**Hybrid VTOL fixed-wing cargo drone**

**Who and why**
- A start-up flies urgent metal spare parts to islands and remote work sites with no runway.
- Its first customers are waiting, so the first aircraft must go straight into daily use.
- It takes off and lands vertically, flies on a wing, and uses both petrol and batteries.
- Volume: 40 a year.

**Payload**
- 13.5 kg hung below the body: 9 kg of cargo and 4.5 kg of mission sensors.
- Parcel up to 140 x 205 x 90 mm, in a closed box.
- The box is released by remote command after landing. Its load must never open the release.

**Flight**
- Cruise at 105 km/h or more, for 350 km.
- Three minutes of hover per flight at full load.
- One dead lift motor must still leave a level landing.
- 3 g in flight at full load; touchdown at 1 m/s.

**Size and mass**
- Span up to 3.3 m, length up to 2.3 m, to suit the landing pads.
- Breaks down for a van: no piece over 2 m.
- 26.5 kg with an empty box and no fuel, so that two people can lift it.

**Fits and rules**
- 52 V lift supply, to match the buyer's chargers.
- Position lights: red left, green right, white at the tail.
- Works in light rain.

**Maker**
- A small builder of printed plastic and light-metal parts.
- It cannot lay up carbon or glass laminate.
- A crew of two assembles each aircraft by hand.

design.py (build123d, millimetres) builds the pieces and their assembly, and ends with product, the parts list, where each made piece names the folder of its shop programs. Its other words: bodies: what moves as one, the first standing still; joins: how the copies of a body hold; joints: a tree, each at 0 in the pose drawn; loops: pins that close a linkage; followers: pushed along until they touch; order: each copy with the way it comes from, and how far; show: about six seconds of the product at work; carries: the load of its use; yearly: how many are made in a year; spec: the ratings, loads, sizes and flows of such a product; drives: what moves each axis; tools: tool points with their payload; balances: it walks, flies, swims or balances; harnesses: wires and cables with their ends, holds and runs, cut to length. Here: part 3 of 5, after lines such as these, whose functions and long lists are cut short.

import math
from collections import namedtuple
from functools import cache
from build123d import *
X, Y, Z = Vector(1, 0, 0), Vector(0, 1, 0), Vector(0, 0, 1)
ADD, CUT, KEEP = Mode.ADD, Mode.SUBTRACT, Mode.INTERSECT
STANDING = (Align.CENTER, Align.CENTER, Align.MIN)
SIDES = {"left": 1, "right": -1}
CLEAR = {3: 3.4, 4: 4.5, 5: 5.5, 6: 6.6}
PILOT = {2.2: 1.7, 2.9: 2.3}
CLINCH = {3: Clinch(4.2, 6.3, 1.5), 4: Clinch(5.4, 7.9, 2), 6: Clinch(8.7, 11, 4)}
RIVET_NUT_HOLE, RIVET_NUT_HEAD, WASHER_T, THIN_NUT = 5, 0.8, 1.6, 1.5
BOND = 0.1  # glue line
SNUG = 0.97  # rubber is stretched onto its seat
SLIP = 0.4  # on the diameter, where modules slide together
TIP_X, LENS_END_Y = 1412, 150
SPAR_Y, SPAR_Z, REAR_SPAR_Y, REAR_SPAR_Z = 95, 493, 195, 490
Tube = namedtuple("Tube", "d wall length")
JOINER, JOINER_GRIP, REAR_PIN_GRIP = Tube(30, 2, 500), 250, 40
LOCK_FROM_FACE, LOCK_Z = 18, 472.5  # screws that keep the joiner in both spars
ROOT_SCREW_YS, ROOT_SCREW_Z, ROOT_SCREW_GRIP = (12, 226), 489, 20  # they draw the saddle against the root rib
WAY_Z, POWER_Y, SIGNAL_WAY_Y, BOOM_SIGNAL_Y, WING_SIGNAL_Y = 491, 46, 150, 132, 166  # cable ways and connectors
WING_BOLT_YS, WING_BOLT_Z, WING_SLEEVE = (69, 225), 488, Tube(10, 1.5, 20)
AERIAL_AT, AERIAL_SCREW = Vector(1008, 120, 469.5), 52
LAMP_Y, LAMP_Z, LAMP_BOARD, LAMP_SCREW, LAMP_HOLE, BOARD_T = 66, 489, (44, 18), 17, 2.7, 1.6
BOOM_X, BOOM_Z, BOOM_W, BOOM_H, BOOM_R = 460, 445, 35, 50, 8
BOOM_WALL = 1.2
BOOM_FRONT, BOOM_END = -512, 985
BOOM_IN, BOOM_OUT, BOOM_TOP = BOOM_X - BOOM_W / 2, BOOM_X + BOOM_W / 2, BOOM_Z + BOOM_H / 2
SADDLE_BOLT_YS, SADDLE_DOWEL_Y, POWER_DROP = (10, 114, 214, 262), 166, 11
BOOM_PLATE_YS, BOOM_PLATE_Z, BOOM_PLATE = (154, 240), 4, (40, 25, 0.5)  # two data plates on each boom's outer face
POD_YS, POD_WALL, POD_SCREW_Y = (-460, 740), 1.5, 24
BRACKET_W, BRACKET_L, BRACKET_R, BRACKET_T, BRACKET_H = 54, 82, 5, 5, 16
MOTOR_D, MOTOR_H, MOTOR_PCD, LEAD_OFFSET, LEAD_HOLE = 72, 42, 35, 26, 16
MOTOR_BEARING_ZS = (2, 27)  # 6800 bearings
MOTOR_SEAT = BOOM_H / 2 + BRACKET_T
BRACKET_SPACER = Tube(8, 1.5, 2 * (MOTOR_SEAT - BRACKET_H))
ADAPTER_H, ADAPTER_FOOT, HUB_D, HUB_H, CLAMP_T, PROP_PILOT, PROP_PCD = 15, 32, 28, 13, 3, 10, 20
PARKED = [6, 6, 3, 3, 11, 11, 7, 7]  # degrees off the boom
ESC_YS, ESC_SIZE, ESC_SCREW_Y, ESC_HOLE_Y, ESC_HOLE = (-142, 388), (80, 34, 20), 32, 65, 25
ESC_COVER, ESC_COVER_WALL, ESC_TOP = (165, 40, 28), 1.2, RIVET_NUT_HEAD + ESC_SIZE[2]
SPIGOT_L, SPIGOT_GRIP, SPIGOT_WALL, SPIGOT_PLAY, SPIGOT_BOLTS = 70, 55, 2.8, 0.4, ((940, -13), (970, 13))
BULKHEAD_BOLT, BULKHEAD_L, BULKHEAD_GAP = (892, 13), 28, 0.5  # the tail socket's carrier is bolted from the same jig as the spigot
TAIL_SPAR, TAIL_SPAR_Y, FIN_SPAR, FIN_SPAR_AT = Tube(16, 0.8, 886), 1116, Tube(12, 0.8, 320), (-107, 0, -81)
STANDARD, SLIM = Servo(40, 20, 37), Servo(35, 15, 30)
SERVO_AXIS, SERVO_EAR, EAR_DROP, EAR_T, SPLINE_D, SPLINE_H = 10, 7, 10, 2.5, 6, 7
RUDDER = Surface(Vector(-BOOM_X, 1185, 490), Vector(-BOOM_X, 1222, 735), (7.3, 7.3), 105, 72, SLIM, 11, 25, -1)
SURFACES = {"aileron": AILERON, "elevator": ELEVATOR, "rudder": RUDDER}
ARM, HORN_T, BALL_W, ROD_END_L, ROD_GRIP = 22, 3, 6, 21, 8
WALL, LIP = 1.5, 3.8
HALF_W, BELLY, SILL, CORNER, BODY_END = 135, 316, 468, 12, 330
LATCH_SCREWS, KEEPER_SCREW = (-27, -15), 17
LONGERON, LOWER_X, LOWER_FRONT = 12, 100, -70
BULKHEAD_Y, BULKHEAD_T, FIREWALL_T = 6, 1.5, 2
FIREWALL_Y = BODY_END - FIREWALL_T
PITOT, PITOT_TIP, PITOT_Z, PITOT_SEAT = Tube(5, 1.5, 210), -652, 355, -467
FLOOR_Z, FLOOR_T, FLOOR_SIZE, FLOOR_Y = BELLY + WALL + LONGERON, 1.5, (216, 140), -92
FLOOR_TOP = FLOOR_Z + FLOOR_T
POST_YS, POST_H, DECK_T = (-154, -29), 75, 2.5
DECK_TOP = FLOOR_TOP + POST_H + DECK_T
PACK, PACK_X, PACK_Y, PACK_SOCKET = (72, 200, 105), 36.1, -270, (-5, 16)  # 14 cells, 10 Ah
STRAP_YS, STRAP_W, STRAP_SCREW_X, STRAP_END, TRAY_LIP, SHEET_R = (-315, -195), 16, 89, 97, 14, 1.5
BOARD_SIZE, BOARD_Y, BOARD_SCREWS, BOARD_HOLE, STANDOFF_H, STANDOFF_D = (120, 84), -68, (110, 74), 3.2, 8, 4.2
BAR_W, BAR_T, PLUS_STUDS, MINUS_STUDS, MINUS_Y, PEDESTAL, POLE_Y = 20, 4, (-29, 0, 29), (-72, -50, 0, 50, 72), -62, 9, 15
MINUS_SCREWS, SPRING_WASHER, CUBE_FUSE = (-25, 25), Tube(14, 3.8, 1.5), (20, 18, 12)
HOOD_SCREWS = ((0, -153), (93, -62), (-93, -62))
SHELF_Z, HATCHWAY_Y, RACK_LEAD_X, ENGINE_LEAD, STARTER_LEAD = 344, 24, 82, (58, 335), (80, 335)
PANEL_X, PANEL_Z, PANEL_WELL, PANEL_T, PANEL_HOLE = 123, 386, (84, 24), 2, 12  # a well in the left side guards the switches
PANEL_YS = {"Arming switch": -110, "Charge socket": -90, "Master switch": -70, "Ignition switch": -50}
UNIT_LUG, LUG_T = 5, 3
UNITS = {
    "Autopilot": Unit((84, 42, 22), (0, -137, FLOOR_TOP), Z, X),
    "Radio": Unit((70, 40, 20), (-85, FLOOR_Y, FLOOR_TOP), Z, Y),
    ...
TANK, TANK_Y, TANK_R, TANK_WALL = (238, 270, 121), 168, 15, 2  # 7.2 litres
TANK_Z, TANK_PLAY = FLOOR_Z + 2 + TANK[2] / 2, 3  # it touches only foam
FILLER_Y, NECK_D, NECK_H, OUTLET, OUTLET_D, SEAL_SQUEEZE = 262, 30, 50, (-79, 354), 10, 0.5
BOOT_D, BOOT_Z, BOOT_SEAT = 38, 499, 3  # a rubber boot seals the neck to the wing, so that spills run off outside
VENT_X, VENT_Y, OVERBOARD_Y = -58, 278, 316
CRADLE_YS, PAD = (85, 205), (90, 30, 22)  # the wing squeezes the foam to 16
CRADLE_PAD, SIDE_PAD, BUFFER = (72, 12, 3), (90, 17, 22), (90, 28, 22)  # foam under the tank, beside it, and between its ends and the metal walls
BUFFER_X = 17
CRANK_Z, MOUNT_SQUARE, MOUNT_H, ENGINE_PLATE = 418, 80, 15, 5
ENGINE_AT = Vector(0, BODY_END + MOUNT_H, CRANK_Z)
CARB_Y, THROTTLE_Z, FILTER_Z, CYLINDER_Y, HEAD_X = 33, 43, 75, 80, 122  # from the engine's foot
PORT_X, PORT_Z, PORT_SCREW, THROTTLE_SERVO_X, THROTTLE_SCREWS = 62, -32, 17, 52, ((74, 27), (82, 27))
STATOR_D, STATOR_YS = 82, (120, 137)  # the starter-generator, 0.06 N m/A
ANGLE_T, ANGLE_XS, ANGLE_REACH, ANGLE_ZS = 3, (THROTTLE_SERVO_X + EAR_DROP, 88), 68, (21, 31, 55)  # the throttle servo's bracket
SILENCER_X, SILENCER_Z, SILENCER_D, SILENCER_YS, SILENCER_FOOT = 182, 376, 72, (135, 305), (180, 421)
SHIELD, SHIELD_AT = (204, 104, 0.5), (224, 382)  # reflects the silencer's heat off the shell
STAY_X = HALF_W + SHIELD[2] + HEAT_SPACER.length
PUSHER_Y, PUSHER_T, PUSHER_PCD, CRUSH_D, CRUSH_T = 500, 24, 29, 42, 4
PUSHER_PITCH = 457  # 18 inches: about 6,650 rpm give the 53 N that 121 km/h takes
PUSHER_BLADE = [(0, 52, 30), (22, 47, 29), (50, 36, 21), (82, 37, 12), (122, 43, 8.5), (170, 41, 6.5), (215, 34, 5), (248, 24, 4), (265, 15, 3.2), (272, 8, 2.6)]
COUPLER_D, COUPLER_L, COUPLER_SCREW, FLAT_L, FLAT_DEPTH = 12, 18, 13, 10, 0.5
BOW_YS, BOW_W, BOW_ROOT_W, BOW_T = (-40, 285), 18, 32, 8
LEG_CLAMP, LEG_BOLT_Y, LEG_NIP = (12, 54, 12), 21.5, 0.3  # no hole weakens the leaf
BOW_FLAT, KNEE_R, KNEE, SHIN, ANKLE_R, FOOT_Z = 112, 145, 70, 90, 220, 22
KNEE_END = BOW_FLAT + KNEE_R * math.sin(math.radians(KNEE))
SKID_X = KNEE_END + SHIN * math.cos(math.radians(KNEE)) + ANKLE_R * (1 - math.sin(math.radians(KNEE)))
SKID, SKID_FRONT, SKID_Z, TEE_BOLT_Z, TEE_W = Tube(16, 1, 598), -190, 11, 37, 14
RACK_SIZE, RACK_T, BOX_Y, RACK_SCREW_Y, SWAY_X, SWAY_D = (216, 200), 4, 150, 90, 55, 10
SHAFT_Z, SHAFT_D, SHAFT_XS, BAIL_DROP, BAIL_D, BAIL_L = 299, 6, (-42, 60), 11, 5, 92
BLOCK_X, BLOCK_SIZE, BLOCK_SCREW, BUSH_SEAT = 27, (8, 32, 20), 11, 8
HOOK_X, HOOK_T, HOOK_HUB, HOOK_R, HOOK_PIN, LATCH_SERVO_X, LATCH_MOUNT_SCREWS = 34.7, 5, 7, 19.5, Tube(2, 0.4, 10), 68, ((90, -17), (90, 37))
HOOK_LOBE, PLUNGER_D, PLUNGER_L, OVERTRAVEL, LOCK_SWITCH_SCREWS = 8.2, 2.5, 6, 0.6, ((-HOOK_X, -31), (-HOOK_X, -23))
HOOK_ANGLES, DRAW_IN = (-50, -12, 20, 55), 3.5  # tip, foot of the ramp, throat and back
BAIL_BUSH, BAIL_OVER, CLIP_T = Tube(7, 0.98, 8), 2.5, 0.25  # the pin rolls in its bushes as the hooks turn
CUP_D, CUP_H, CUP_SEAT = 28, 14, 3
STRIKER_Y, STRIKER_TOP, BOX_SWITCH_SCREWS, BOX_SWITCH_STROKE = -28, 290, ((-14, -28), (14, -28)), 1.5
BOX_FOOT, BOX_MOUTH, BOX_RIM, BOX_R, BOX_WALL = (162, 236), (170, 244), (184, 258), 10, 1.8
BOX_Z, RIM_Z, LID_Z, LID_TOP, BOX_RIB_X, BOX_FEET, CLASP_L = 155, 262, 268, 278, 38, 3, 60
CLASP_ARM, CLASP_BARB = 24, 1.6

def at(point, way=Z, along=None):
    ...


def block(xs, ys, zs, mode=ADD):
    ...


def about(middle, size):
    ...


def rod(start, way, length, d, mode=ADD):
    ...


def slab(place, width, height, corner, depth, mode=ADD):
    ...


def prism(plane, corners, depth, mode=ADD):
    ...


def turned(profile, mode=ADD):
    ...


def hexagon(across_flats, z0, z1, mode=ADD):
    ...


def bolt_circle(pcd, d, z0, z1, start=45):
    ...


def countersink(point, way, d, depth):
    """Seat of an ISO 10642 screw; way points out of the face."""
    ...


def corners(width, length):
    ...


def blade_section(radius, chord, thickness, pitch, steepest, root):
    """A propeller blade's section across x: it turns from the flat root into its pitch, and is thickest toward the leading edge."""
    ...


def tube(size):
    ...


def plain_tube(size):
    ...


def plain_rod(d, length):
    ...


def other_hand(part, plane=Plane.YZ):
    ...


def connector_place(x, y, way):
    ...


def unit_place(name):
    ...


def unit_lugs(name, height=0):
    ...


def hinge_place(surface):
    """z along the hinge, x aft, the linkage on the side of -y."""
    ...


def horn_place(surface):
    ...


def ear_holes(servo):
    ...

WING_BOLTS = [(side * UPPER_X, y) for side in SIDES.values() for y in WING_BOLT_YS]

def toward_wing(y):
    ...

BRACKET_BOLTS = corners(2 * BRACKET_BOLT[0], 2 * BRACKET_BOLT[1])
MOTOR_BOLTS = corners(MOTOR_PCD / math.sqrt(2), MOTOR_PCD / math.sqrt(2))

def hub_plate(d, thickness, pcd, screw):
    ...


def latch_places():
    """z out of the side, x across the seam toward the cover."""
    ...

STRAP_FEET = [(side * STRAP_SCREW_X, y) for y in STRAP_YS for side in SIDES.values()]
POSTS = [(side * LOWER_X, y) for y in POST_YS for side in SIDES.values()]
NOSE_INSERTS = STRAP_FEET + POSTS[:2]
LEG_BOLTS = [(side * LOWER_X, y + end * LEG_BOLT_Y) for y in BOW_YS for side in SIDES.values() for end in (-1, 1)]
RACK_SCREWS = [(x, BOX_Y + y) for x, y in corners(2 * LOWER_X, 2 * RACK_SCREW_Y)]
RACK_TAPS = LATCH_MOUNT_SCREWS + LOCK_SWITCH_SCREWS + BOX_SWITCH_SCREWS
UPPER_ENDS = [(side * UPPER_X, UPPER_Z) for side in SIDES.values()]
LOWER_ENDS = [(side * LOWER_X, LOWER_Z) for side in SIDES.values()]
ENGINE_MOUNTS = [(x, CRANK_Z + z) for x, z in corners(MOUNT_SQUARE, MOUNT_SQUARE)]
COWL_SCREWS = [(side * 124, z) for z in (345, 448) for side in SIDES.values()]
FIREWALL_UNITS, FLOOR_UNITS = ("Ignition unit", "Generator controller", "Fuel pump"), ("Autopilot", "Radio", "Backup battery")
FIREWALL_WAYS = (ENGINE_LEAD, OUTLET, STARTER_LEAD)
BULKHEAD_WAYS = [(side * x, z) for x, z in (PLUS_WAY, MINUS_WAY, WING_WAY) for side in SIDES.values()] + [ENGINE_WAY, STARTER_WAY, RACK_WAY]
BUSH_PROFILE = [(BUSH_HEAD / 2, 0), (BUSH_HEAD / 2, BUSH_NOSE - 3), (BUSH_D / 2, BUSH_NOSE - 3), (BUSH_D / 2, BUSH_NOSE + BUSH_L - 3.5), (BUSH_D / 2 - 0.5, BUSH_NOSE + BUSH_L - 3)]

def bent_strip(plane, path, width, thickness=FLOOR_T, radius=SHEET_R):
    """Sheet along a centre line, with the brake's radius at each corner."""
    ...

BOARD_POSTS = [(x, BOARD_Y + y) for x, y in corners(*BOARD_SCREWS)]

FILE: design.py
def make_engine():
    """Foot, crankcase, finned cylinders, carburettor and generator stator; four M6 on an 80 mm square"""
    with BuildPart() as engine:
        with BuildSketch(Plane.XZ):
            for angle in (45, -45):
                SlotCenterToCenter(MOUNT_SQUARE * math.sqrt(2), 20, rotation=angle)
            with Locations((50, THROTTLE_SCREWS[0][1])):
                SlotOverall(76, 12)
            with GridLocations(MOUNT_SQUARE, MOUNT_SQUARE, 2, 2):
                Circle(CLEAR[6] / 2, mode=CUT)
            with Locations(*THROTTLE_SCREWS):
                Circle(1.5, mode=CUT)
        extrude(amount=-ENGINE_PLATE)
        for start, length, d in ((0, 50, 54), (50, 60, 66), (110, 16, 38), (STATOR_YS[0], STATOR_YS[1] - STATOR_YS[0], STATOR_D)):
            rod((0, start, 0), Y, length, d)
        for side in SIDES.values():
            rod((0, CYLINDER_Y, 0), X * side, HEAD_X, 42)
            for x in range(52, HEAD_X, 7):
                rod((side * x, CYLINDER_Y, 0), X * side, 2.5, 60)
            rod((side * HEAD_X, CYLINDER_Y, 0), X * side, 16, 9)  # spark plug
            block(about(side * PORT_X, 24), about(CYLINDER_Y, 46), (PORT_Z, -10))
            rod((side * PORT_X, CYLINDER_Y, PORT_Z), Z, 12, 18, CUT)
            for end in (-1, 1):
                rod((side * PORT_X, CYLINDER_Y + end * PORT_SCREW, PORT_Z), Z, 11, 5, CUT)
        block((-15, 15), about(CARB_Y, 30), (20, 54))
        rod((0, CARB_Y, 54), Z, FILTER_Z - 44, 24)
        rod((0, CARB_Y, THROTTLE_Z - 4), -X, 23, 4)  # fuel inlet
        rod((0, CARB_Y, 30), Z, 60, 17, CUT)
        rod((-12, CARB_Y, THROTTLE_Z), X, 30, SHAFT_D + 0.05, CUT)
        rod((0, 60, 0), Y, 80, 15.1, CUT)
    return engine.part


def make_crankshaft():
    """With the generator's rotor and the propeller hub: a 10 mm pilot and four M5."""
    face, bore, (rim, end) = PUSHER_Y - ENGINE_AT.Y, STATOR_D / 2 + 1, STATOR_YS
    with BuildPart() as crank:
        turned([(0, 60), (7.5, 60), (7.5, end + 1), (bore, end + 1), (bore, rim - 2), (bore + 4, rim - 2), (bore + 4, end + 4), (CRUSH_D / 2, end + 5), (CRUSH_D / 2, face),
                (PROP_PILOT / 2 - 0.05, face), (PROP_PILOT / 2 - 0.05, face + 30), (0, face + 30)])
        bolt_circle(PUSHER_PCD, 5, face - 14, face)
    return crank.part


def screw_flat(end, side):
    """For the coupler's set screw, on a shaft along x."""
    block((end - FLAT_L, end), about(0, SHAFT_D), (side * (SHAFT_D / 2 - FLAT_DEPTH), side * SHAFT_D), CUT)


def make_throttle_spindle():
    with BuildPart() as spindle:
        rod((-12, 0, 0), X, THROTTLE_SERVO_X + 4, SHAFT_D - 0.04)
        Cylinder(8.2, 1)
        screw_flat(THROTTLE_SERVO_X - 8, 1)
    return spindle.part


def make_plug_cap():
    with BuildPart() as cap:
        rod((0, 0, 0), Z, 26, 17)
        fillet(cap.edges().group_by(Axis.Z)[-1], 4)
        rod((0, 0, 17), X, 18, 10)
        rod((0, 0, 0), Z, 16, 9 * SNUG, CUT)
    return cap.part


def make_air_filter():
    with BuildPart() as dome:
        rod((0, 0, 0), Z, 39, 38)
        fillet(dome.edges().group_by(Axis.Z)[-1], 15)
        rod((0, 0, 0), Z, 10, 24 * SNUG, CUT)
        rod((0, 0, 0), Z, 26, 17, CUT)
    return dome.part


@cache
def make_left_silencer():
    port, (front, back), low = ENGINE_AT + (PORT_X, CYLINDER_Y, PORT_Z), SILENCER_YS, SILENCER_Z - 17
    pipe_start, pipe_way = Vector(SILENCER_X + 6, back - 22, SILENCER_Z - 15), Vector(45, 52, -58)
    with BuildLine() as header:
        FilletPolyline(port, (port.X, port.Y, low), (SILENCER_X - 12, port.Y, low), (SILENCER_X - 12, back - 18, low), radius=20)
    with BuildPart() as silencer:
        rod((SILENCER_X, front, SILENCER_Z), Y, back - front, SILENCER_D)
        fillet(silencer.edges().filter_by(GeomType.CIRCLE), 16)
        with BuildSketch(Plane(port)):
            Circle(10)
        sweep(path=header.line)
        slab(Pos(port), 24, 46, 6, -4)
        rod(pipe_start, pipe_way, 90, 10)
        rod(pipe_start, pipe_way, 90, 8, CUT)
        block((STAY_X, STAY_X + 2), about(SILENCER_FOOT[0], 14), (SILENCER_Z, SILENCER_FOOT[1] + 7))
        block((STAY_X, SILENCER_X), about(SILENCER_FOOT[0], 14), (SILENCER_Z, SILENCER_Z + 2))
        rod((STAY_X, *SILENCER_FOOT), X, 2, CLEAR[4], CUT)
        for end in (-1, 1):
            rod(port + Y * end * PORT_SCREW, -Z, 4, CLEAR[5], CUT)
    return silencer.part


def make_right_silencer():
    return other_hand(make_left_silencer())


def make_heat_shield():
    """x runs aft and y up, from the silencer's screw."""
    with BuildPart() as shield:
        slab(Pos(Vector(SHIELD_AT) - SILENCER_FOOT), SHIELD[0], SHIELD[1], 12, SHIELD[2])
        Hole(CLEAR[4] / 2)
    return shield.part


THROTTLE_SERVO = at(ENGINE_AT + (THROTTLE_SERVO_X, CARB_Y, THROTTLE_Z), -X, Y)
LATCH_SERVO = at((LATCH_SERVO_X, BOX_Y, SHAFT_Z), -X, Y)


def throttle_web(front):
    low, step, high = ANGLE_ZS
    with BuildSketch(Plane.XY) as web:
        Polygon((front, low), (16, low), (26, step), (ANGLE_REACH, step), (ANGLE_REACH, high), (front, high), align=None)
        fillet(web.vertices().group_by(Axis.X)[-1], 4)
        with Locations((CARB_Y - SERVO_AXIS + SLIM.length / 2, THROTTLE_Z)):
            RectangleRounded(SLIM.length + 0.5, SLIM.width + 0.5, 1, mode=CUT)
    return web.sketch


def make_throttle_bracket():
    """About the engine's foot."""
    (inner, outer), (low, _, high) = ANGLE_XS, ANGLE_ZS
    x, y, front = inner + ANGLE_T / 2, ENGINE_PLATE + ANGLE_T / 2, ENGINE_PLATE + 3 * ANGLE_T
    with BuildPart() as bracket:
        bent_strip(Plane.XY.offset((low + high) / 2), [(outer, y), (x, y), (x, front)], high - low, ANGLE_T, ANGLE_T)
        extrude(Plane.YZ.offset(inner) * throttle_web(front), amount=ANGLE_T)
        for x, z in THROTTLE_SCREWS:
            rod((x, ENGINE_PLATE, z), Y, ANGLE_T, CLEAR[3], CUT)
        for y in ear_holes(SLIM):
            rod((inner, CARB_Y + y, THROTTLE_Z), X, ANGLE_T, 3, CUT)
    return bracket.part


def make_spline_coupler():
    """A 25-tooth socket at z = 0, drawn plain, and a set screw for the shaft in its other end"""
    with BuildPart() as coupler:
        tube(Tube(COUPLER_D, (COUPLER_D - SHAFT_D) / 2, COUPLER_L))
        rod((0, 0, COUPLER_SCREW), X, COUPLER_D, 3, CUT)
    return coupler.part


def pusher_blank():
    rows = [(-radius, chord, thickness) for radius, chord, thickness in PUSHER_BLADE[:0:-1]] + PUSHER_BLADE
    with BuildPart() as blank:
        loft([blade_section(*row, PUSHER_PITCH, 28, 80) for row in rows])
    return blank.part


def make_pusher():
    with BuildPart() as propeller:
        add(pusher_blank())
        Box(600, 100, PUSHER_T, mode=KEEP)
        Hole(PROP_PILOT / 2)
        bolt_circle(PUSHER_PCD, CLEAR[5], -PUSHER_T, PUSHER_T)
    return propeller.part


def make_crush_plate():
    return hub_plate(CRUSH_D, CRUSH_T, PUSHER_PCD, 5)


# Landing gear

BOW_Z = BELLY - BOW_T / 2
BOW_DROP = KNEE_R * (1 - math.cos(math.radians(KNEE))) + SHIN * math.sin(math.radians(KNEE)) + ANKLE_R * math.cos(math.radians(KNEE))
BOW_FOOT = BOW_Z - BOW_DROP - FOOT_Z


def make_leg_bow():
    """Both legs of a pair; the origin lies on the ground under its middle."""
    with BuildLine(Plane.XZ) as path:
        Line((0, BOW_Z), (BOW_FLAT, BOW_Z))
        knee = CenterArc((BOW_FLAT, BOW_Z - KNEE_R), KNEE_R, 90 - KNEE, KNEE)
        ankle = CenterArc((SKID_X - ANKLE_R, BOW_Z - BOW_DROP), ANKLE_R, 0, 90 - KNEE)
        Line(knee @ 0, ankle @ 1)
        Line(ankle @ 0, (SKID_X, FOOT_Z))
    with BuildPart() as bow:
        with BuildSketch(Plane((0, 0, BOW_Z), Y, X)):
            Rectangle(BOW_ROOT_W, BOW_T)
        sweep(path=path.wire())
        edge = [(0, BOW_ROOT_W / 2), (BOW_FLAT, BOW_ROOT_W / 2), (KNEE_END, BOW_W / 2), (SKID_X + BOW_T, BOW_W / 2)]
        prism(Plane.XY, [(x, -y) for x, y in edge] + edge[::-1], BELLY + 1, KEEP)  # it narrows as its bending moment falls
        rod((SKID_X - BOW_T, 0, TEE_BOLT_Z), X, 2 * BOW_T, CLEAR[4], CUT)
        mirror(about=Plane.YZ)
    return bow.part


def make_leg_clamp():
    """A bridge under the leaf, whose feet stop just short of the belly, at z = 0."""
    width, length, height = LEG_CLAMP
    with BuildPart() as clamp:
        block(about(0, width), about(0, length), (-LEG_NIP - height, -LEG_NIP))
        block(about(0, width), about(0, BOW_ROOT_W + SLIP), (-BOW_T, 0), CUT)
        with GridLocations(0, 2 * LEG_BOLT_Y, 1, 2):
            Hole(CLEAR[5] / 2)
    return clamp.part


def make_skid():
    return plain_tube(SKID)


def make_skid_tee():
    with BuildPart() as tee:
        rod((0, -22, 0), Y, 44, SKID.d + 5)
        chamfer(tee.edges().filter_by(GeomType.CIRCLE), 0.8)
        slab(Pos(), TEE_W, BOW_W + 7, 3, 41)
        rod((0, -22, 0), Y, 44, SKID.d + 2 * BOND, CUT)
        block(about(0, BOW_T + SLIP), about(0, BOW_W + SLIP), (FOOT_Z - SKID_Z, 41), CUT)
        rod((-TEE_W / 2, 0, TEE_BOLT_Z - SKID_Z), X, TEE_W, CLEAR[4], CUT)
    return tee.part


def make_skid_cap():
    with BuildPart() as cap:
        rod((0, 0, -26), Z, 31, 2 * SKID_Z)
        fillet(cap.edges().group_by(Axis.Z)[-1], 6)
        rod((0, 0, 0), -Z, 26, SKID.d * SNUG, CUT)
    return cap.part


# Cargo rack and box

RACK_Z = BELLY - RACK_T
SWAY_POSTS = corners(2 * SWAY_X, 2 * RACK_SCREW_Y)
BLOCK_SCREWS = corners(2 * BLOCK_X, 2 * BLOCK_SCREW)
SWAY_H, RACK_TAP = RACK_Z - LID_TOP - 3, 10


def make_rack_plate():
    with BuildPart() as plate:
        with BuildSketch():
            RectangleRounded(*RACK_SIZE, 8)
            for x, y, width, length in ((0, -58, 186, 40), (-12, 52, 162, 52), (-72, -6, 42, 44)):
                with Locations((x, y)):
                    RectangleRounded(width, length, 8, mode=CUT)
            with Locations((0, 9)), GridLocations(2 * HOOK_X + 2, 0, 2, 1):
                RectangleRounded(HOOK_T + 3, 18, 1.5, mode=CUT)
            with GridLocations(2 * LOWER_X, 2 * RACK_SCREW_Y, 2, 2):
                Circle(CLEAR[4] / 2, mode=CUT)
            with Locations(*RACK_TAPS):
                Circle(1.5, mode=CUT)
        extrude(amount=RACK_T)
        for x, y in SWAY_POSTS + BLOCK_SCREWS:
            countersink((x, y, RACK_T), Z, 3, RACK_T)
    return plate.part


def make_bearing_block():
    """The shaft's axis is z; the foot faces +x."""
    thickness, width, height = BLOCK_SIZE
    foot = RACK_Z - SHAFT_Z
    with BuildPart() as bearing:
        block((foot - height, foot), about(0, width), about(0, thickness))
        Hole(BUSH_SEAT / 2)
        for y in (-BLOCK_SCREW, BLOCK_SCREW):
            rod((foot, y, 0), -X, RACK_TAP, 3, CUT)
            rod((foot, y, 0), -X, RACK_TAP + 2, 2.5, CUT)
    return bearing.part


FLANGED_BUSH_BORE = 6  # shaft diameter
FLANGED_BUSH_OD = 8  # housing bore
FLANGED_BUSH_L = 8  # length in all, flange included
FLANGED_BUSH_FLANGE = 12  # flange diameter
FLANGED_BUSH_T = 1  # flange thickness
FLANGED_BUSH_CH = 0.5  # length of the lead-in outside


def make_flanged_bush_bush():
    with BuildPart() as bush:
        with Locations((0, 0, FLANGED_BUSH_T - FLANGED_BUSH_L)):
            Cylinder(FLANGED_BUSH_OD / 2, FLANGED_BUSH_L, align=(Align.CENTER, Align.CENTER, Align.MIN))
        chamfer(bush.edges().filter_by(GeomType.CIRCLE).sort_by(Axis.Z)[0], FLANGED_BUSH_CH, FLANGED_BUSH_CH * math.tan(math.radians(30)), reference=bush.faces().filter_by(GeomType.CYLINDER)[0])
        Cylinder(FLANGED_BUSH_FLANGE / 2, FLANGED_BUSH_T, align=(Align.CENTER, Align.CENTER, Align.MIN))
        Cylinder(FLANGED_BUSH_BORE / 2, 3 * FLANGED_BUSH_L, mode=Mode.SUBTRACT)
        rims = bush.edges().filter_by(GeomType.CIRCLE)
        chamfer(rims.group_by(Axis.Z)[-1].sort_by(SortBy.RADIUS)[0], 0.3 * FLANGED_BUSH_T)
        fillet(rims.group_by(Axis.Z)[-1].sort_by(SortBy.RADIUS)[-1], 0.2 * FLANGED_BUSH_T)
    return bush.part


def make_latch_shaft():
    with BuildPart() as shaft:
        rod((SHAFT_XS[0], 0, 0), X, SHAFT_XS[1] - SHAFT_XS[0], SHAFT_D)
        for x in (-HOOK_X, HOOK_X):
            rod((x, 0, -SHAFT_D), Z, 2 * SHAFT_D, HOOK_PIN.d, CUT)
        screw_flat(SHAFT_XS[1], -1)
    return shaft.part


def make_cargo_hook():
    """A ramp lifts the pin onto a seat that is concentric with the shaft, so that the load cannot turn it; the lobe works the lock switch."""
    def spoke(radius, angle):
        return radius * math.sin(math.radians(angle)), -radius * math.cos(math.radians(angle))
    (tip, foot, throat, back), seat = HOOK_ANGLES, BAIL_DROP + BAIL_D / 2
    with BuildPart() as hook:
        with BuildSketch(Plane.YZ):
            with BuildLine():
                CenterArc((0, 0), HOOK_R, tip - 90, back - tip)
                Polyline(spoke(HOOK_R, back), (0, 0), spoke(seat, throat))
                CenterArc((0, 0), seat, foot - 90, throat - foot)
                ThreePointArc(spoke(seat, foot), spoke(seat + DRAW_IN / 2, (foot + tip) / 2), spoke(seat + DRAW_IN, tip))
                Line(spoke(seat + DRAW_IN, tip), spoke(HOOK_R, tip))
            make_face()
            Circle(HOOK_HUB)
            with Locations((4 - HOOK_LOBE, 0)):
                Circle(4)
            Circle(SHAFT_D / 2, mode=CUT)
        extrude(amount=HOOK_T / 2, both=True)
        rod((0, 0, HOOK_HUB), -Z, 2 * HOOK_HUB + 1, HOOK_PIN.d, CUT)
    return hook.part


def make_latch_servo_mount():
    """About the middle of the rack's underside."""
    length, width, height = STANDARD
    with BuildPart() as mount:
        block((LATCH_SERVO_X + EAR_DROP, 95), (-23, 43), (-LUG_T, 0))
        with Locations(Pos(0, -BOX_Y, -RACK_Z) * LATCH_SERVO):
            block((-SERVO_AXIS - 8, length - SERVO_AXIS + 8), about(0, width + 6), (-EAR_DROP - 8, -EAR_DROP))
            block((-SERVO_AXIS - 0.25, length - SERVO_AXIS + 0.25), about(0, width + 0.5), (-height - 1, 0), CUT)
            for x in ear_holes(STANDARD):
                rod((x, 0, -EAR_DROP), -Z, 8, PILOT[2.9], CUT)
        for x, y in LATCH_MOUNT_SCREWS:
            rod((x, y, 0), -Z, LUG_T, CLEAR[3], CUT)
    return mount.part


def make_lock_switch():
    with BuildPart() as switch:
        block(about(-HOOK_X, 6.4), (-35, -9.5), (-LUG_T, 0))
        block(about(-HOOK_X, 6.4), (-19.5, -9.5), (-20, 0))
        rod((-HOOK_X, -HOOK_LOBE, SHAFT_Z - RACK_Z), -Y, PLUNGER_L + OVERTRAVEL + 0.1, PLUNGER_D + 0.06, CUT)
        for x, y in LOCK_SWITCH_SCREWS:
            rod((x, y, 0), -Z, LUG_T, CLEAR[3], CUT)
    return switch.part


def make_box_switch():
    """Only a box that sits in all four cups presses it."""
    foot = STRIKER_TOP + 1.3 - RACK_Z
    with BuildPart() as switch:
        block(about(0, 36), about(STRIKER_Y, 6.4), (-LUG_T, 0))
        block(about(0, 20), about(STRIKER_Y, 6.4), (foot, 0))
        rod((0, STRIKER_Y, STRIKER_TOP - RACK_Z), Z, PLUNGER_L + OVERTRAVEL + 0.1, PLUNGER_D + 0.06, CUT)
        for x, y in BOX_SWITCH_SCREWS:
            rod((x, y, 0), -Z, LUG_T, CLEAR[3], CUT)
    return switch.part


def make_lock_plunger():
    """Drawn pressed in."""
    with BuildPart() as plunger:
        rod((0, 0, 0), -Z, PLUNGER_L, PLUNGER_D)
        fillet(plunger.edges().group_by(Axis.Z)[-1], 1)
    return plunger.part


def make_sway_post():
    with BuildPart() as post:
        rod((0, 0, 0), -Z, SWAY_H, SWAY_D)
        rod((0, 0, 0), -Z, RACK_TAP, 3, CUT)
        rod((0, 0, 0), -Z, RACK_TAP + 2, 2.5, CUT)
    return post.part


def make_cargo_box():
    with BuildPart() as box:
        for size, z in ((BOX_FOOT, BOX_Z), (BOX_MOUTH, LID_Z)):
            with BuildSketch(Plane.XY.offset(z)):
                RectangleRounded(*size, BOX_R)
        loft()
        with BuildPart() as rim:
            slab(Pos(0, 0, RIM_Z), *BOX_RIM, BOX_R + 4, LID_Z - RIM_Z)
            chamfer(rim.edges().group_by(Axis.Z)[0], 0.8)
        for x, end in corners(2 * BOX_RIB_X, 2):
            foot, mouth = end * BOX_FOOT[1] / 2, end * BOX_MOUTH[1] / 2
            for middle, width, proud in ((x, 6, 4), (1.7 * x, 4, 2)):
                prism(Plane.YZ.offset(middle - width / 2), [(foot - end, BOX_Z), (foot + end * proud, BOX_Z), (mouth + end * proud, RIM_Z), (mouth - end, RIM_Z)], width)
        for x, y in corners(106, 196):
            slab(Pos(x, y, BOX_Z), 22, 22, 4, -BOX_FEET)
        for size, z in ((BOX_FOOT, BOX_Z + 2.5), (BOX_MOUTH, LID_Z)):
            with BuildSketch(Plane.XY.offset(z)):
                RectangleRounded(size[0] - 2 * BOX_WALL, size[1] - 2 * BOX_WALL, BOX_R - BOX_WALL)
        loft(mode=CUT)
    return box.part


def make_box_lid():
    bail_z = SHAFT_Z - BAIL_DROP
    with BuildPart() as lid:
        slab(Pos(0, 0, LID_Z), *BOX_RIM, BOX_R + 4, LID_TOP - LID_Z)
        fillet(lid.edges().group_by(Axis.Z)[-1], 2.5)
        for x, y in corners(88, 127):
            slab(Pos(x, y, LID_Z), 85, 120, 10, LID_TOP - LID_Z - 2.2, CUT)
        block(about(0, BOX_MOUTH[0] - 2 * BOX_WALL - 1), (-3.5, 3.5), (LID_Z - 5, LID_Z))  # ribs that locate it in the mouth
        block((-1.5, 1.5), about(0, BOX_MOUTH[1] - 2 * BOX_WALL - 1), (LID_Z - 5, LID_Z))
        for side in SIDES.values():
            rod((side * BAIL_L / 2, 0, bail_z), X * -side, 8, 12)
            prism(Plane.YZ.offset(side * (BAIL_L / 2 - 4) - 4), [(-12, LID_TOP), (12, LID_TOP), (5, bail_z + 2), (-5, bail_z + 2)], 8)
            groove = side * (BOX_RIM[0] / 2 - CLASP_ARM - 2)
            block(about(groove, 9), about(0, CLASP_L + 5), (LID_TOP - 4, LID_TOP - 1))
            block(about(groove, 5), about(0, CLASP_L + 1), (LID_TOP - CLASP_BARB - 0.3, LID_TOP), CUT)
        rod((-BAIL_L / 2, 0, bail_z), X, BAIL_L, BAIL_BUSH.d, CUT)
        rod((0, STRIKER_Y, LID_TOP), Z, STRIKER_TOP - LID_TOP, 8)
        for x, y in SWAY_POSTS:
            with Locations((x, y, LID_TOP)):  # funnels find the sway posts from 9 mm off
                Cone(SWAY_D / 2 + 2.5, CUP_D / 2 + 1.2, CUP_H, align=STANDING)
                Cylinder(SWAY_D / 2 + 0.3, CUP_H, align=STANDING, mode=CUT)
            with Locations((x, y, LID_TOP + CUP_SEAT)):
                Cone(SWAY_D / 2 + 0.3, CUP_D / 2, CUP_H - CUP_SEAT, align=STANDING, mode=CUT)
    return lid.part


def make_bail_pin():
    return plain_rod(BAIL_D, BAIL_L + 2 * BAIL_OVER)

def make_box_clasp():
    """It is pushed over rim and lid until its barb drops into the lid's groove; a finger under the tip frees it. x = 0 is the rim's edge."""
    tip = [(0, 0), (0, -CLASP_BARB), (-1, -CLASP_BARB), (-6, 1.5), (-10, 8), (-16, 8.5), (-16, 10.2), (-9, 9.8), (-4.8, 3), (-3, 2)]
    arm = [(0.1, 0.5), *[(x - CLASP_ARM, z) for x, z in tip], (3, 2.5), (5, 0)]
    jaw = [(5, -2), (2, -5), (2, -13), (-1, -13), (-1, -4), (-7, -3), (-7, -1.4), (-5, 0), (0.1, 0)]
    with BuildPart() as clasp:
        prism(Plane.XZ.offset(-CLASP_L / 2), [(x, LID_TOP + z) for x, z in arm] + [(x, RIM_Z + z) for x, z in jaw], CLASP_L)
        block((-CLASP_ARM - 20, -CLASP_ARM - 6), about(0, 16), (LID_TOP, LID_TOP + 12), CUT)  # clears the bail pin's end
    return clasp.part


# Standard fasteners

HEX_KEY = {3: 2.5, 4: 3, 5: 4, 6: 5}
SMALL_KEY = {3: 2, 4: 2.5, 5: 3, 6: 4}


def cap_screw(d, length):
    with BuildPart() as screw:
        head = {3: 5.5, 4: 7, 5: 8.5, 6: 10}[d] / 2
        turned([(0, -length), (d / 2, -length), (d / 2, 0), (head, 0), (head, 0.9 * d), (head - 0.1 * d, d), (0, d)])
        hexagon(HEX_KEY[d], 0.45 * d, d, CUT)
    return screw.part


def button_screw(d, length):
    with BuildPart() as screw:
        head, high = {3: 5.7, 4: 7.6, 5: 9.5, 6: 10.5}[d] / 2, 0.55 * d
        turned([(0, -length), (d / 2, -length), (d / 2, 0), (head, 0), (head, 0.2 * high), (0.8 * head, 0.65 * high), (0.47 * head, high), (0, high)])
        hexagon(SMALL_KEY[d], 0.3 * high, high, CUT)
    return screw.part


def countersunk_screw(d, length):
    with BuildPart() as screw:
        turned([(0, -length), (d / 2, -length), (d / 2, -0.62 * d), (1.12 * d, 0), (0, 0)])
        hexagon(SMALL_KEY[d], -0.44 * d, 0, CUT)
    return screw.part


def tapping_screw(d, length):
    with BuildPart() as screw:
        turned([(0, -length), (0.1 * d, -length), (d / 2, 0.8 * d - length), (d / 2, 0), (0.95 * d, 0), (0.95 * d, 0.48 * d), (0.62 * d, 0.83 * d), (0, 0.83 * d)])
        with PolarLocations(0, 2, 0, 180):
            block(about(0, d), about(0, 0.2 * d), (0.4 * d, d), CUT)
    return screw.part


def make_set_screw():
    with BuildPart() as screw:
        rod((0, 0, 0), -Z, 3, 3)
        hexagon(1.5, -1.2, 0, CUT)
    return screw.part


def lock_nut(d):
    across_flats, body, high = {4: (7, 3.2, 5), 6: (10, 5.2, 7)}[d]
    with BuildPart() as nut:
        hexagon(across_flats, 0, body)
        rod((0, 0, 0), Z, high, 0.9 * across_flats)
        Hole(d / 2)
    return nut.part


def make_thin_nut():
    with BuildPart() as nut:
        hexagon(5.5, 0, THIN_NUT)
        Hole(1.5)
    return nut.part


def clinch_nut(d):
    size = CLINCH[d]
    with BuildPart() as nut:
        rod((0, 0, 0), Z, size.height, size.d)
        rod((0, 0, 0), -Z, 0.9, size.hole)
        Hole(d / 2)
    return nut.part


def make_rivet_nut():
    """Swollen into its hole; the fold behind the wall is left out"""
    with BuildPart() as nut:
        body = RIVET_NUT_HOLE / 2
        turned([(1.85, RIVET_NUT_HEAD), (4, RIVET_NUT_HEAD), (4, 0), (body, 0), (body, -7.8), (body - 0.4, -8.2), (1.5, -8.2), (1.5, -4.5), (1.85, -4.5)])
    return nut.part


def make_spring_pin():
    with BuildPart() as pin:
        tube(HOOK_PIN)
        block(about(0, 0.3), (-HOOK_PIN.d, 0), (0, HOOK_PIN.length), CUT)
    return pin.part


def insert(d, length):
    with BuildPart() as bush:
        rod((0, 0, 0), -Z, length, d + 1)
        Hole(d / 2)
    return bush.part


def hanging_rod(d, length):
    with BuildPart() as bar:
        rod((0, 0, 0), -Z, length, d)
    return bar.part


def make_deck_post():
    with BuildPart() as post:
        hexagon(7, 0, POST_H)
        rod((0, 0, 0), -Z, 8, 4)
        rod((0, 0, POST_H), -Z, 10, 4, CUT)
    return post.part


def make_board_standoff():
    return plain_tube(Tube(STANDOFF_D, (STANDOFF_D - 3) / 2, STANDOFF_H))


# Where every copy stands: left ones first, then right ones

def flipped(place):
    """The place on the other side, for a piece that is symmetric about its own XZ plane."""
    plane = Plane(place)
    origin, way, along = (Vector(-v.X, v.Y, v.Z) for v in (plane.origin, plane.z_dir, plane.x_dir))
    return at(origin, way, along)


def both(*places):
    others = [flipped(place) for place in places]
    return [*places, *others] if places[0].position.X > 0 else [*others, *places]


def on_each(places, *offsets):
    return [place * offset for place in places for offset in offsets]


def ring(pcd, z):
    return [Rot(0, 0, 45 + 90 * k) * Pos(pcd / 2, 0, z) for k in range(4)]


def ears(place, servo):
    return [place * Pos(x, 0, EAR_T - EAR_DROP) for x in ear_holes(servo)]


def lugs_of(*units):
    return [lug for name in units for lug in unit_lugs(name, LUG_T)]


OVER = Rot(0, 180, 0)
BOOMS = [Pos(side * BOOM_X, 0, BOOM_Z) for side in SIDES.values()]
PODS = on_each(BOOMS, *[Pos(0, y, 0) for y in POD_YS])
MOTORS = on_each(PODS, Pos(0, 0, MOTOR_SEAT), OVER * Pos(0, 0, MOTOR_SEAT))
ROTORS = [f"{side} {end} {level} rotor" for side in SIDES for end in ("front", "rear") for level in ("upper", "lower")]
SENSES = [-1, 1, 1, -1, 1, -1, -1, 1]  # 1 turns anticlockwise, seen from above
BELLS = [motor * Rot(0, 0, (90 + angle) * (-1) ** k) for k, (motor, angle) in enumerate(zip(MOTORS, PARKED))]
HUB_TOP = MOTOR_H + ADAPTER_H + HUB_H
HUBS = [Pos((bell * Pos(0, 0, HUB_TOP - HUB_H / 2)).position) * Rot(0, 0, 90 + angle) for bell, angle in zip(BELLS, PARKED)]
CONTROLLERS = both(*[at((BOOM_X + side * BOOM_W / 2, y, BOOM_Z), X * side, Y) for y in ESC_YS for side in (1, -1)])
CONTROLLER_NUTS = on_each(CONTROLLERS, *[Pos(end * ESC_SCREW_Y, 0, 0) for end in (-1, 1)])
POD_NUTS = on_each(PODS, *both(*[at((BOOM_W / 2, end * POD_SCREW_Y, 0), X) for end in (-1, 1)]))


def linked(rule, offsets, names=SURFACES):
    """Places that are given in a linkage's own frame, on both sides of each kind of surface."""
    return [place for name in names for place in both(*on_each([rule(SURFACES[name])], *offsets(SURFACES[name])))]


def eyes(surface, z=0):
    return Pos(-surface.reach, -ARM, z), Pos(0, -ARM, z) * Rot(0, 0, 180)


def pushrod_length(surface):
    return surface.reach - 2 * (ROD_END_L - ROD_GRIP)


ROD_ENDS = on_each(linked(horn_place, eyes), at((0, 0, 0), -X, Y))
RACK, BOX = Pos(0, BOX_Y, RACK_Z), Pos(0, BOX_Y, 0)
CRANK = at(ENGINE_AT, Y, Z)
PUSHER_FACE = at((0, PUSHER_Y, CRANK_Z), Y, Z)
COUPLERS = [THROTTLE_SERVO * Pos(0, 0, 1) * Rot(0, 0, -90), LATCH_SERVO * Pos(0, 0, 1) * Rot(0, 0, 90)]
LAMPS = both(at((TIP_X, LAMP_Y, LAMP_Z), X, Y))
TAIL_FACE = Vector(BOOM_X, BOOM_END - SPIGOT_L, BOOM_Z)
ROOT_INSERTS = both(*[at((BOOM_IN, y, ROOT_SCREW_Z), X) for y in ROOT_SCREW_YS])
BOARD_Z, BAR_Z, MINUS_Z = FLOOR_Z + STANDOFF_H, DECK_TOP + UNITS["Contactor"].size[2], DECK_TOP + PEDESTAL
BAR_YS = [UNITS["Contactor"].origin[1] + y for y in (-POLE_Y, POLE_Y)]
TERMINALS = [Pos(x, y, BAR_Z + BAR_T) for y in BAR_YS for x in PLUS_STUDS if x] + [Pos(0, BAR_YS[0], BAR_Z + BAR_T)] + [Pos(x, MINUS_Y, MINUS_Z + BAR_T) for x in MINUS_STUDS]
FUSE_TOP = Pos(0, BAR_YS[1], BAR_Z + BAR_T + CUBE_FUSE[2])
TANK_TOP = TANK_Z + TANK[2] / 2
BUFFER_YS = ((BULKHEAD_Y + BULKHEAD_T + TANK_Y - TANK[1] / 2) / 2, (FIREWALL_Y + TANK_Y + TANK[1] / 2) / 2)

PLACES = {
    "Upper longeron": [Pos(x, 0, z) for x, z in UPPER_ENDS],
    "Lower longeron": [Pos(x, 0, z) for x, z in LOWER_ENDS],
    "Main bulkhead": [Pos(0, BULKHEAD_Y, 0)],
    "Firewall": [Pos(0, FIREWALL_Y, 0)],
    "Frame screw": [at((x, BULKHEAD_Y, z), -Y) for x, z in UPPER_ENDS] + [at((x, BODY_END, z), Y) for x, z in UPPER_ENDS + LOWER_ENDS],
    "Nose insert": [Pos(x, y, FLOOR_Z) for x, y in NOSE_INSERTS],
    "Silencer insert": both(at((HALF_W, *SILENCER_FOOT), X)),
    "Draw latch": latch_places(),
    "Latch keeper": latch_places(),
    "Latch screw": on_each(latch_places(), *[Pos(x, 0, 1.2) for x in (*LATCH_SCREWS, KEEPER_SCREW)]),
    "Pitot bush": [at((0, PITOT_SEAT - BUSH_PROFILE[1][1], PITOT_Z), Y)],
    "Pitot tube": [at((0, PITOT_TIP, PITOT_Z), Y, X)],
    "Cowl screw": [at((x, BODY_END + 4, z), Y) for x, z in COWL_SCREWS],
    "Cowl nut": [at((x, FIREWALL_Y, z), -Y) for x, z in COWL_SCREWS],
    "Firewall grommet": [at((x, BODY_END, z), Y) for x, z in FIREWALL_WAYS],
    "Bulkhead grommet": [at((x, BULKHEAD_Y, z), -Y) for x, z in BULKHEAD_WAYS],
    "Belly grommet": [Pos(RACK_LEAD_X, HATCHWAY_Y, BELLY + WALL)],
    **{name: [at((PANEL_X, y, PANEL_Z), X, Y)] for name, y in PANEL_YS.items()},
    "Panel nut": [at((PANEL_X - PANEL_T, y, PANEL_Z), -X) for y in PANEL_YS.values()],

    "Battery tray": [Pos(0, PACK_Y, FLOOR_Z)],
    "Lift battery": [Pos(side * PACK_X, PACK_Y, FLOOR_TOP) for side in SIDES.values()],
    "Battery strap": [Pos(0, y, FLOOR_TOP) for y in STRAP_YS],
    "Strap pad": [Pos(0, y, FLOOR_TOP + PACK[2]) for y in STRAP_YS],
    "Strap screw": [Pos(x, y, FLOOR_TOP + FLOOR_T) for x, y in STRAP_FEET],
    "Avionics floor": [Pos(0, 0, FLOOR_Z)],
    "Board standoff": [Pos(x, y, FLOOR_Z) for x, y in BOARD_POSTS],
    "Distribution board": [Pos(0, BOARD_Y, BOARD_Z)],
    "Board screw": [Pos(x, y, BOARD_Z + BOARD_T) for x, y in BOARD_POSTS],
    **{name: [unit_place(name)] for name in UNITS},
    "Satellite receiver": both(unit_place("Satellite receiver")),
    "Floor screw": lugs_of(*FLOOR_UNITS),
    "Floor nut": on_each(lugs_of(*FLOOR_UNITS), Pos(0, 0, -LUG_T - FLOOR_T) * OVER),
    "Firewall screw": lugs_of(*FIREWALL_UNITS),
    "Firewall clinch nut": on_each(lugs_of(*FIREWALL_UNITS), Pos(0, 0, -LUG_T - FIREWALL_T) * OVER),
    "Sensor screw": lugs_of("Airspeed sensor", "Sensor unit", "Radar altimeter"),
    "Deck post": [Pos(x, y, FLOOR_TOP) for x, y in POSTS],
    "Power deck": [Pos(0, 0, DECK_TOP)],
    "Deck screw": [Pos(x, y, DECK_TOP) for x, y in POSTS],
    "Deck unit screw": lugs_of("Contactor") + both(*lugs_of("Satellite receiver")),
    "Plus busbar": [Pos(0, y, BAR_Z) for y in BAR_YS],
    "Busbar nut": [at((x, y, BAR_Z), -Z) for y in BAR_YS for x in PLUS_STUDS if x],
    "Minus busbar": [Pos(0, MINUS_Y, MINUS_Z)],
    "Terminal screw": on_each(TERMINALS, Pos(0, 0, SPRING_WASHER.length)),
    "Minus nut": [at((x, MINUS_Y, MINUS_Z), -Z) for x in MINUS_STUDS],
    "Busbar screw": [Pos(x, MINUS_Y, MINUS_Z + BAR_T) for x in MINUS_SCREWS],
    "Terminal washer": [*TERMINALS, FUSE_TOP],
    "Starter fuse": [Pos(0, BAR_YS[1], BAR_Z + BAR_T)],
    "Fuse screw": [FUSE_TOP * Pos(0, 0, SPRING_WASHER.length)],
    "Terminal cover": [Pos(0, 0, DECK_TOP)],
    "Hood screw": [Pos(x, y, DECK_TOP + LUG_T) for x, y in HOOD_SCREWS],

    "Fuel tank": [Pos(0, TANK_Y, TANK_Z)],
    "Filler cap": [Pos(0, FILLER_Y, TANK_TOP + NECK_H)],
    "Filler boot": [Pos(0, FILLER_Y, BOOT_Z)],
    "Tank outlet": [at((OUTLET[0], TANK_Y + TANK[1] / 2, OUTLET[1]), Y)],
    "Tank vent": [Pos(VENT_X, VENT_Y, TANK_TOP)],
    "Tank pad": [Pos(0, y, TANK_TOP) for y in CRADLE_YS],
    "Cradle pad": both(*[at((LOWER_X, y, FLOOR_Z), Z, Y) for y in about(TANK_Y, 144)]) + [Pos(0, y, FLOOR_Z) for y in CRADLE_YS],
    "Side pad": both(at(((TANK[0] / 2 + HALF_W - WALL) / 2, sum(CRADLE_YS) / 2, TANK_Z - SIDE_PAD[2] / 2), Z, Y)),
    "Tank buffer": [at((side * BUFFER_X - BUFFER[2] / 2, y, TANK_Z), X, Z) for y in BUFFER_YS for side in SIDES.values()],
    "Engine mount": [at((x, BODY_END, z), Y) for x, z in ENGINE_MOUNTS],
    "Firewall nut": [at((x, FIREWALL_Y, z), -Y) for x, z in ENGINE_MOUNTS],
    "Engine nut": [at((x, ENGINE_AT.Y + ENGINE_PLATE, z), Y) for x, z in ENGINE_MOUNTS],
    "Engine": [Pos(ENGINE_AT)],
    "Crankshaft": [CRANK],
    "Throttle spindle": [Pos(ENGINE_AT + (0, CARB_Y, THROTTLE_Z))],
    "Plug cap": both(at(ENGINE_AT + (HEAD_X, CYLINDER_Y, 0), X, -Y)),
    "Air filter": [Pos(ENGINE_AT + (0, CARB_Y, FILTER_Z))],
    "Header screw": both(*[at(ENGINE_AT + (PORT_X, CYLINDER_Y + end * PORT_SCREW, PORT_Z - 4), -Z) for end in (-1, 1)]),
    "Heat shield": [at((x, *SILENCER_FOOT), X, Y) for x in (HALF_W, -HALF_W - SHIELD[2])],
    "Ceramic spacer": both(at((HALF_W + SHIELD[2], *SILENCER_FOOT), X)),
    "Silencer screw": both(at((STAY_X + 2, *SILENCER_FOOT), X)),
    "Throttle bracket": [Pos(ENGINE_AT)],
    "Throttle screw": [at(ENGINE_AT + (x, ENGINE_PLATE + ANGLE_T, z), Y) for x, z in THROTTLE_SCREWS] + ears(THROTTLE_SERVO, SLIM),
    "Throttle servo": [THROTTLE_SERVO],
    "Throttle servo output": [THROTTLE_SERVO],
    "Ear screw": ears(LATCH_SERVO, STANDARD),
    "Spline coupler": COUPLERS,
    "Set screw": on_each(COUPLERS, at((COUPLER_D / 2 - FLAT_DEPTH, 0, COUPLER_SCREW), X)),
    "Pusher": [at((0, PUSHER_Y + PUSHER_T / 2, CRANK_Z), -Y, Z)],
    "Crush plate": [PUSHER_FACE * Pos(0, 0, PUSHER_T)],
    "Pusher screw": on_each([PUSHER_FACE], *ring(PUSHER_PCD, PUSHER_T + CRUSH_T)),

    "Leg bow": [Pos(0, y, 0) for y in BOW_YS],
    "Leg clamp": both(*[Pos(LOWER_X, y, BELLY) for y in BOW_YS]),
    "Leg bolt": [at((x, y, BELLY - LEG_NIP - LEG_CLAMP[2]), -Z) for x, y in LEG_BOLTS],
    "Skid": both(at((SKID_X, SKID_FRONT, SKID_Z), Y)),
    "Skid tee": both(*[Pos(SKID_X, y, SKID_Z) for y in BOW_YS]),
    "Skid cap": both(at((SKID_X, SKID_FRONT, SKID_Z), -Y), at((SKID_X, SKID_FRONT + SKID.length, SKID_Z), Y)),
    "Tee screw": both(*[at((SKID_X + TEE_W / 2, y, TEE_BOLT_Z), X) for y in BOW_YS]),
    "Tee nut": both(*[at((SKID_X - TEE_W / 2, y, TEE_BOLT_Z), -X) for y in BOW_YS]),

    "Rack plate": [RACK],
    "Rack screw": [at((x, y, RACK_Z), -Z) for x, y in RACK_SCREWS],
    "Bearing block": both(at((BLOCK_X, BOX_Y, SHAFT_Z), X, Z)),
    "Latch bush": both(at((BLOCK_X + BLOCK_SIZE[0] / 2, BOX_Y, SHAFT_Z), X)),
    "Latch shaft": [Pos(0, BOX_Y, SHAFT_Z)],
    "Cargo hook": [Pos(side * HOOK_X, BOX_Y, SHAFT_Z) for side in SIDES.values()],
    "Hook pin": both(Pos(HOOK_X, BOX_Y, SHAFT_Z - HOOK_PIN.length / 2)),
    "Sway post": [RACK * Pos(x, y) for x, y in SWAY_POSTS],
    "Sway pad": [RACK * Pos(x, y, -SWAY_H) for x, y in SWAY_POSTS],
    "Plate screw": [RACK * Pos(x, y, RACK_T) for x, y in SWAY_POSTS + BLOCK_SCREWS],
    "Latch servo mount": [RACK],
    "Latch servo": [LATCH_SERVO],
    "Latch servo output": [LATCH_SERVO],
    "Lock switch": [RACK],
    "Lock plunger": [at((-HOOK_X, BOX_Y - HOOK_LOBE, SHAFT_Z), Y)],
    "Box switch": [RACK],
    "Box plunger": [at((0, BOX_Y + STRIKER_Y, STRIKER_TOP), -Z)],
    "Mount screw": [RACK * at((x, y, -LUG_T), -Z) for x, y in RACK_TAPS],
    "Cargo box": [BOX],
    "Box lid": [BOX],
    "Bail pin": [at((-BAIL_L / 2 - BAIL_OVER, BOX_Y, SHAFT_Z - BAIL_DROP), X)],
    "Bail bush": both(at((BAIL_L / 2 - BAIL_BUSH.length, BOX_Y, SHAFT_Z - BAIL_DROP), X)),
    "Bail clip": both(at((BAIL_L / 2 + 0.2, BOX_Y, SHAFT_Z - BAIL_DROP), X)),
    "Box clasp": both(Pos(BOX_RIM[0] / 2, BOX_Y, 0)),

    "Centre spar": [at((-BOOM_OUT, SPAR_Y, SPAR_Z), X, -Z)],
    "Centre rear spar": [at((-BOOM_OUT, REAR_SPAR_Y, REAR_SPAR_Z), X)],
    "Wing sleeve": [Pos(x, y, SILL) for x, y in WING_BOLTS],
    "Wing washer": [Pos(x, y, WING_BOLT_Z) for x, y in WING_BOLTS],
    "Wing bolt": [Pos(x, y, WING_BOLT_Z + WASHER_T) for x, y in WING_BOLTS],
    "Wing joiner": both(at((BOOM_OUT - JOINER_GRIP, SPAR_Y, SPAR_Z), X, -Z)),
    "Joiner screw": both(at((BOOM_IN - LOCK_FROM_FACE, SPAR_Y, LOCK_Z), -Z)),
    "Wing lock screw": both(at((BOOM_OUT + LOCK_FROM_FACE, SPAR_Y, LOCK_Z), -Z)),
    "Outer spar": both(at((BOOM_OUT, SPAR_Y, SPAR_Z), X, -Z)),
    "Outer rear spar": both(at((BOOM_OUT - REAR_PIN_GRIP, REAR_SPAR_Y, REAR_SPAR_Z), X)),
    "Power socket": both(connector_place(BOOM_IN, POWER_Y, X)),
    "Signal socket": both(*[connector_place(BOOM_IN, y, X) for y in (BOOM_SIGNAL_Y, WING_SIGNAL_Y)]),
    "Wing plug": both(connector_place(BOOM_OUT, WING_SIGNAL_Y, -X)),
    "Blade aerial": both(at(AERIAL_AT, Z, Y)),
    "Aerial screw": both(*[at(AERIAL_AT + (0, end * AERIAL_SCREW, -3), -Z) for end in (-1, 1)]),
    "Red lamp board": LAMPS[:1],
    "Green lamp board": LAMPS[1:],
    "Lamp screw": on_each(LAMPS, *[Pos(end * LAMP_SCREW, 0, BOARD_T) for end in (-1, 1)]),
    "Compass screw": lugs_of("Compass"),

    "Boom": BOOMS,
    "Boom nose": on_each(BOOMS, at((0, BOOM_FRONT, 0), -Y, X)),
    "Boom plate": both(*[at((BOOM_OUT, y, BOOM_Z + BOOM_PLATE_Z), X, Y) for y in BOOM_PLATE_YS]),
    "Boom bulkhead": BOOMS,
    "Tail socket": both(at(TAIL_FACE - Y * BULKHEAD_GAP, Y, Z)),
    "Bulkhead screw": both(at((BOOM_OUT, BULKHEAD_BOLT[0], BOOM_Z + BULKHEAD_BOLT[1]), X)),
    "Bulkhead nut": both(at((BOOM_IN, BULKHEAD_BOLT[0], BOOM_Z + BULKHEAD_BOLT[1]), -X)),
    "Saddle insert": on_each(BOOMS, *[at((0, y, BOOM_H / 2), -Z) for y in SADDLE_BOLT_YS]),
    "Saddle screw": on_each(BOOMS, *[at((0, y, BOOM_H / 2 - BOOM_WALL), -Z) for y in SADDLE_BOLT_YS]),
    "Saddle dowel": on_each(BOOMS, at((0, SADDLE_DOWEL_Y, BOOM_H / 2 + 9), -Z)),
    "Root insert": ROOT_INSERTS,
    "Root washer": on_each(ROOT_INSERTS, Pos(0, 0, ROOT_SCREW_GRIP)),
    "Root screw": on_each(ROOT_INSERTS, Pos(0, 0, ROOT_SCREW_GRIP + 1)),
    "Power plug": both(connector_place(BOOM_IN, POWER_Y, -X)),
    "Boom plug": both(connector_place(BOOM_IN, BOOM_SIGNAL_Y, -X)),
    "Motor bracket": MOTORS,
    "Bracket screw": on_each(MOTORS, *[Pos(x, y) for x, y in BRACKET_BOLTS if x * y > 0]),
    "Bracket spacer": on_each(PODS, *[Pos(x, y, -BRACKET_SPACER.length / 2) for x, y in BRACKET_BOLTS]),
    "Bracket dowel": on_each(MOTORS, at((0, 0, -0.5), -Z)),
    "Motor base": MOTORS,
    "Motor stator": MOTORS,
    "Motor bearing": on_each(MOTORS, *[Pos(0, 0, z) for z in MOTOR_BEARING_ZS]),
    "Motor screw": on_each(MOTORS, *[at((x, y, -BRACKET_T), -Z) for x, y in MOTOR_BOLTS]),
    "Motor bell": BELLS,
    "Magnet ring": BELLS,
    "Prop adapter": on_each(BELLS, Pos(0, 0, MOTOR_H)),
    "Anticlockwise propeller": [hub for hub, sense in zip(HUBS, SENSES) if sense > 0],
    "Clockwise propeller": [hub for hub, sense in zip(HUBS, SENSES) if sense < 0],
    "Clamp plate": on_each(BELLS, Pos(0, 0, HUB_TOP)),
    "Prop screw": on_each(BELLS, *ring(PROP_PCD, HUB_TOP + CLAMP_T)),
    "Pod half": on_each(PODS, Pos(), Rot(0, 0, 180)),
    "Pod nut": POD_NUTS,
    "Pod screw": on_each(POD_NUTS, Pos(0, 0, RIVET_NUT_HEAD + LUG_T)),
    "Pod grommet": on_each(BOOMS, *[at((0, y + toward_wing(y) * LEAD_OFFSET, up * BOOM_H / 2), Z * up) for y in POD_YS for up in (1, -1)]),
    "Controller nut": CONTROLLER_NUTS,
    "Motor controller": on_each(CONTROLLERS, Pos(0, 0, RIVET_NUT_HEAD)),
    "Gap pad": CONTROLLERS,
    "Controller cover": CONTROLLERS,
    "Controller screw": on_each(CONTROLLER_NUTS, Pos(0, 0, ESC_TOP + POD_WALL)),
    "Boom grommet": on_each(CONTROLLERS, *[Pos(end * ESC_HOLE_Y, 0, 0) for end in (-1, 1)]),

    "Fin spar": both(hinge_place(RUDDER) * Pos(FIN_SPAR_AT)),
    "Spar plug": both(hinge_place(RUDDER) * Pos(FIN_SPAR_AT) * OVER),
    "Tail spigot": BOOMS,
    "Tail plug": both(at(TAIL_FACE, -Y, Z)),
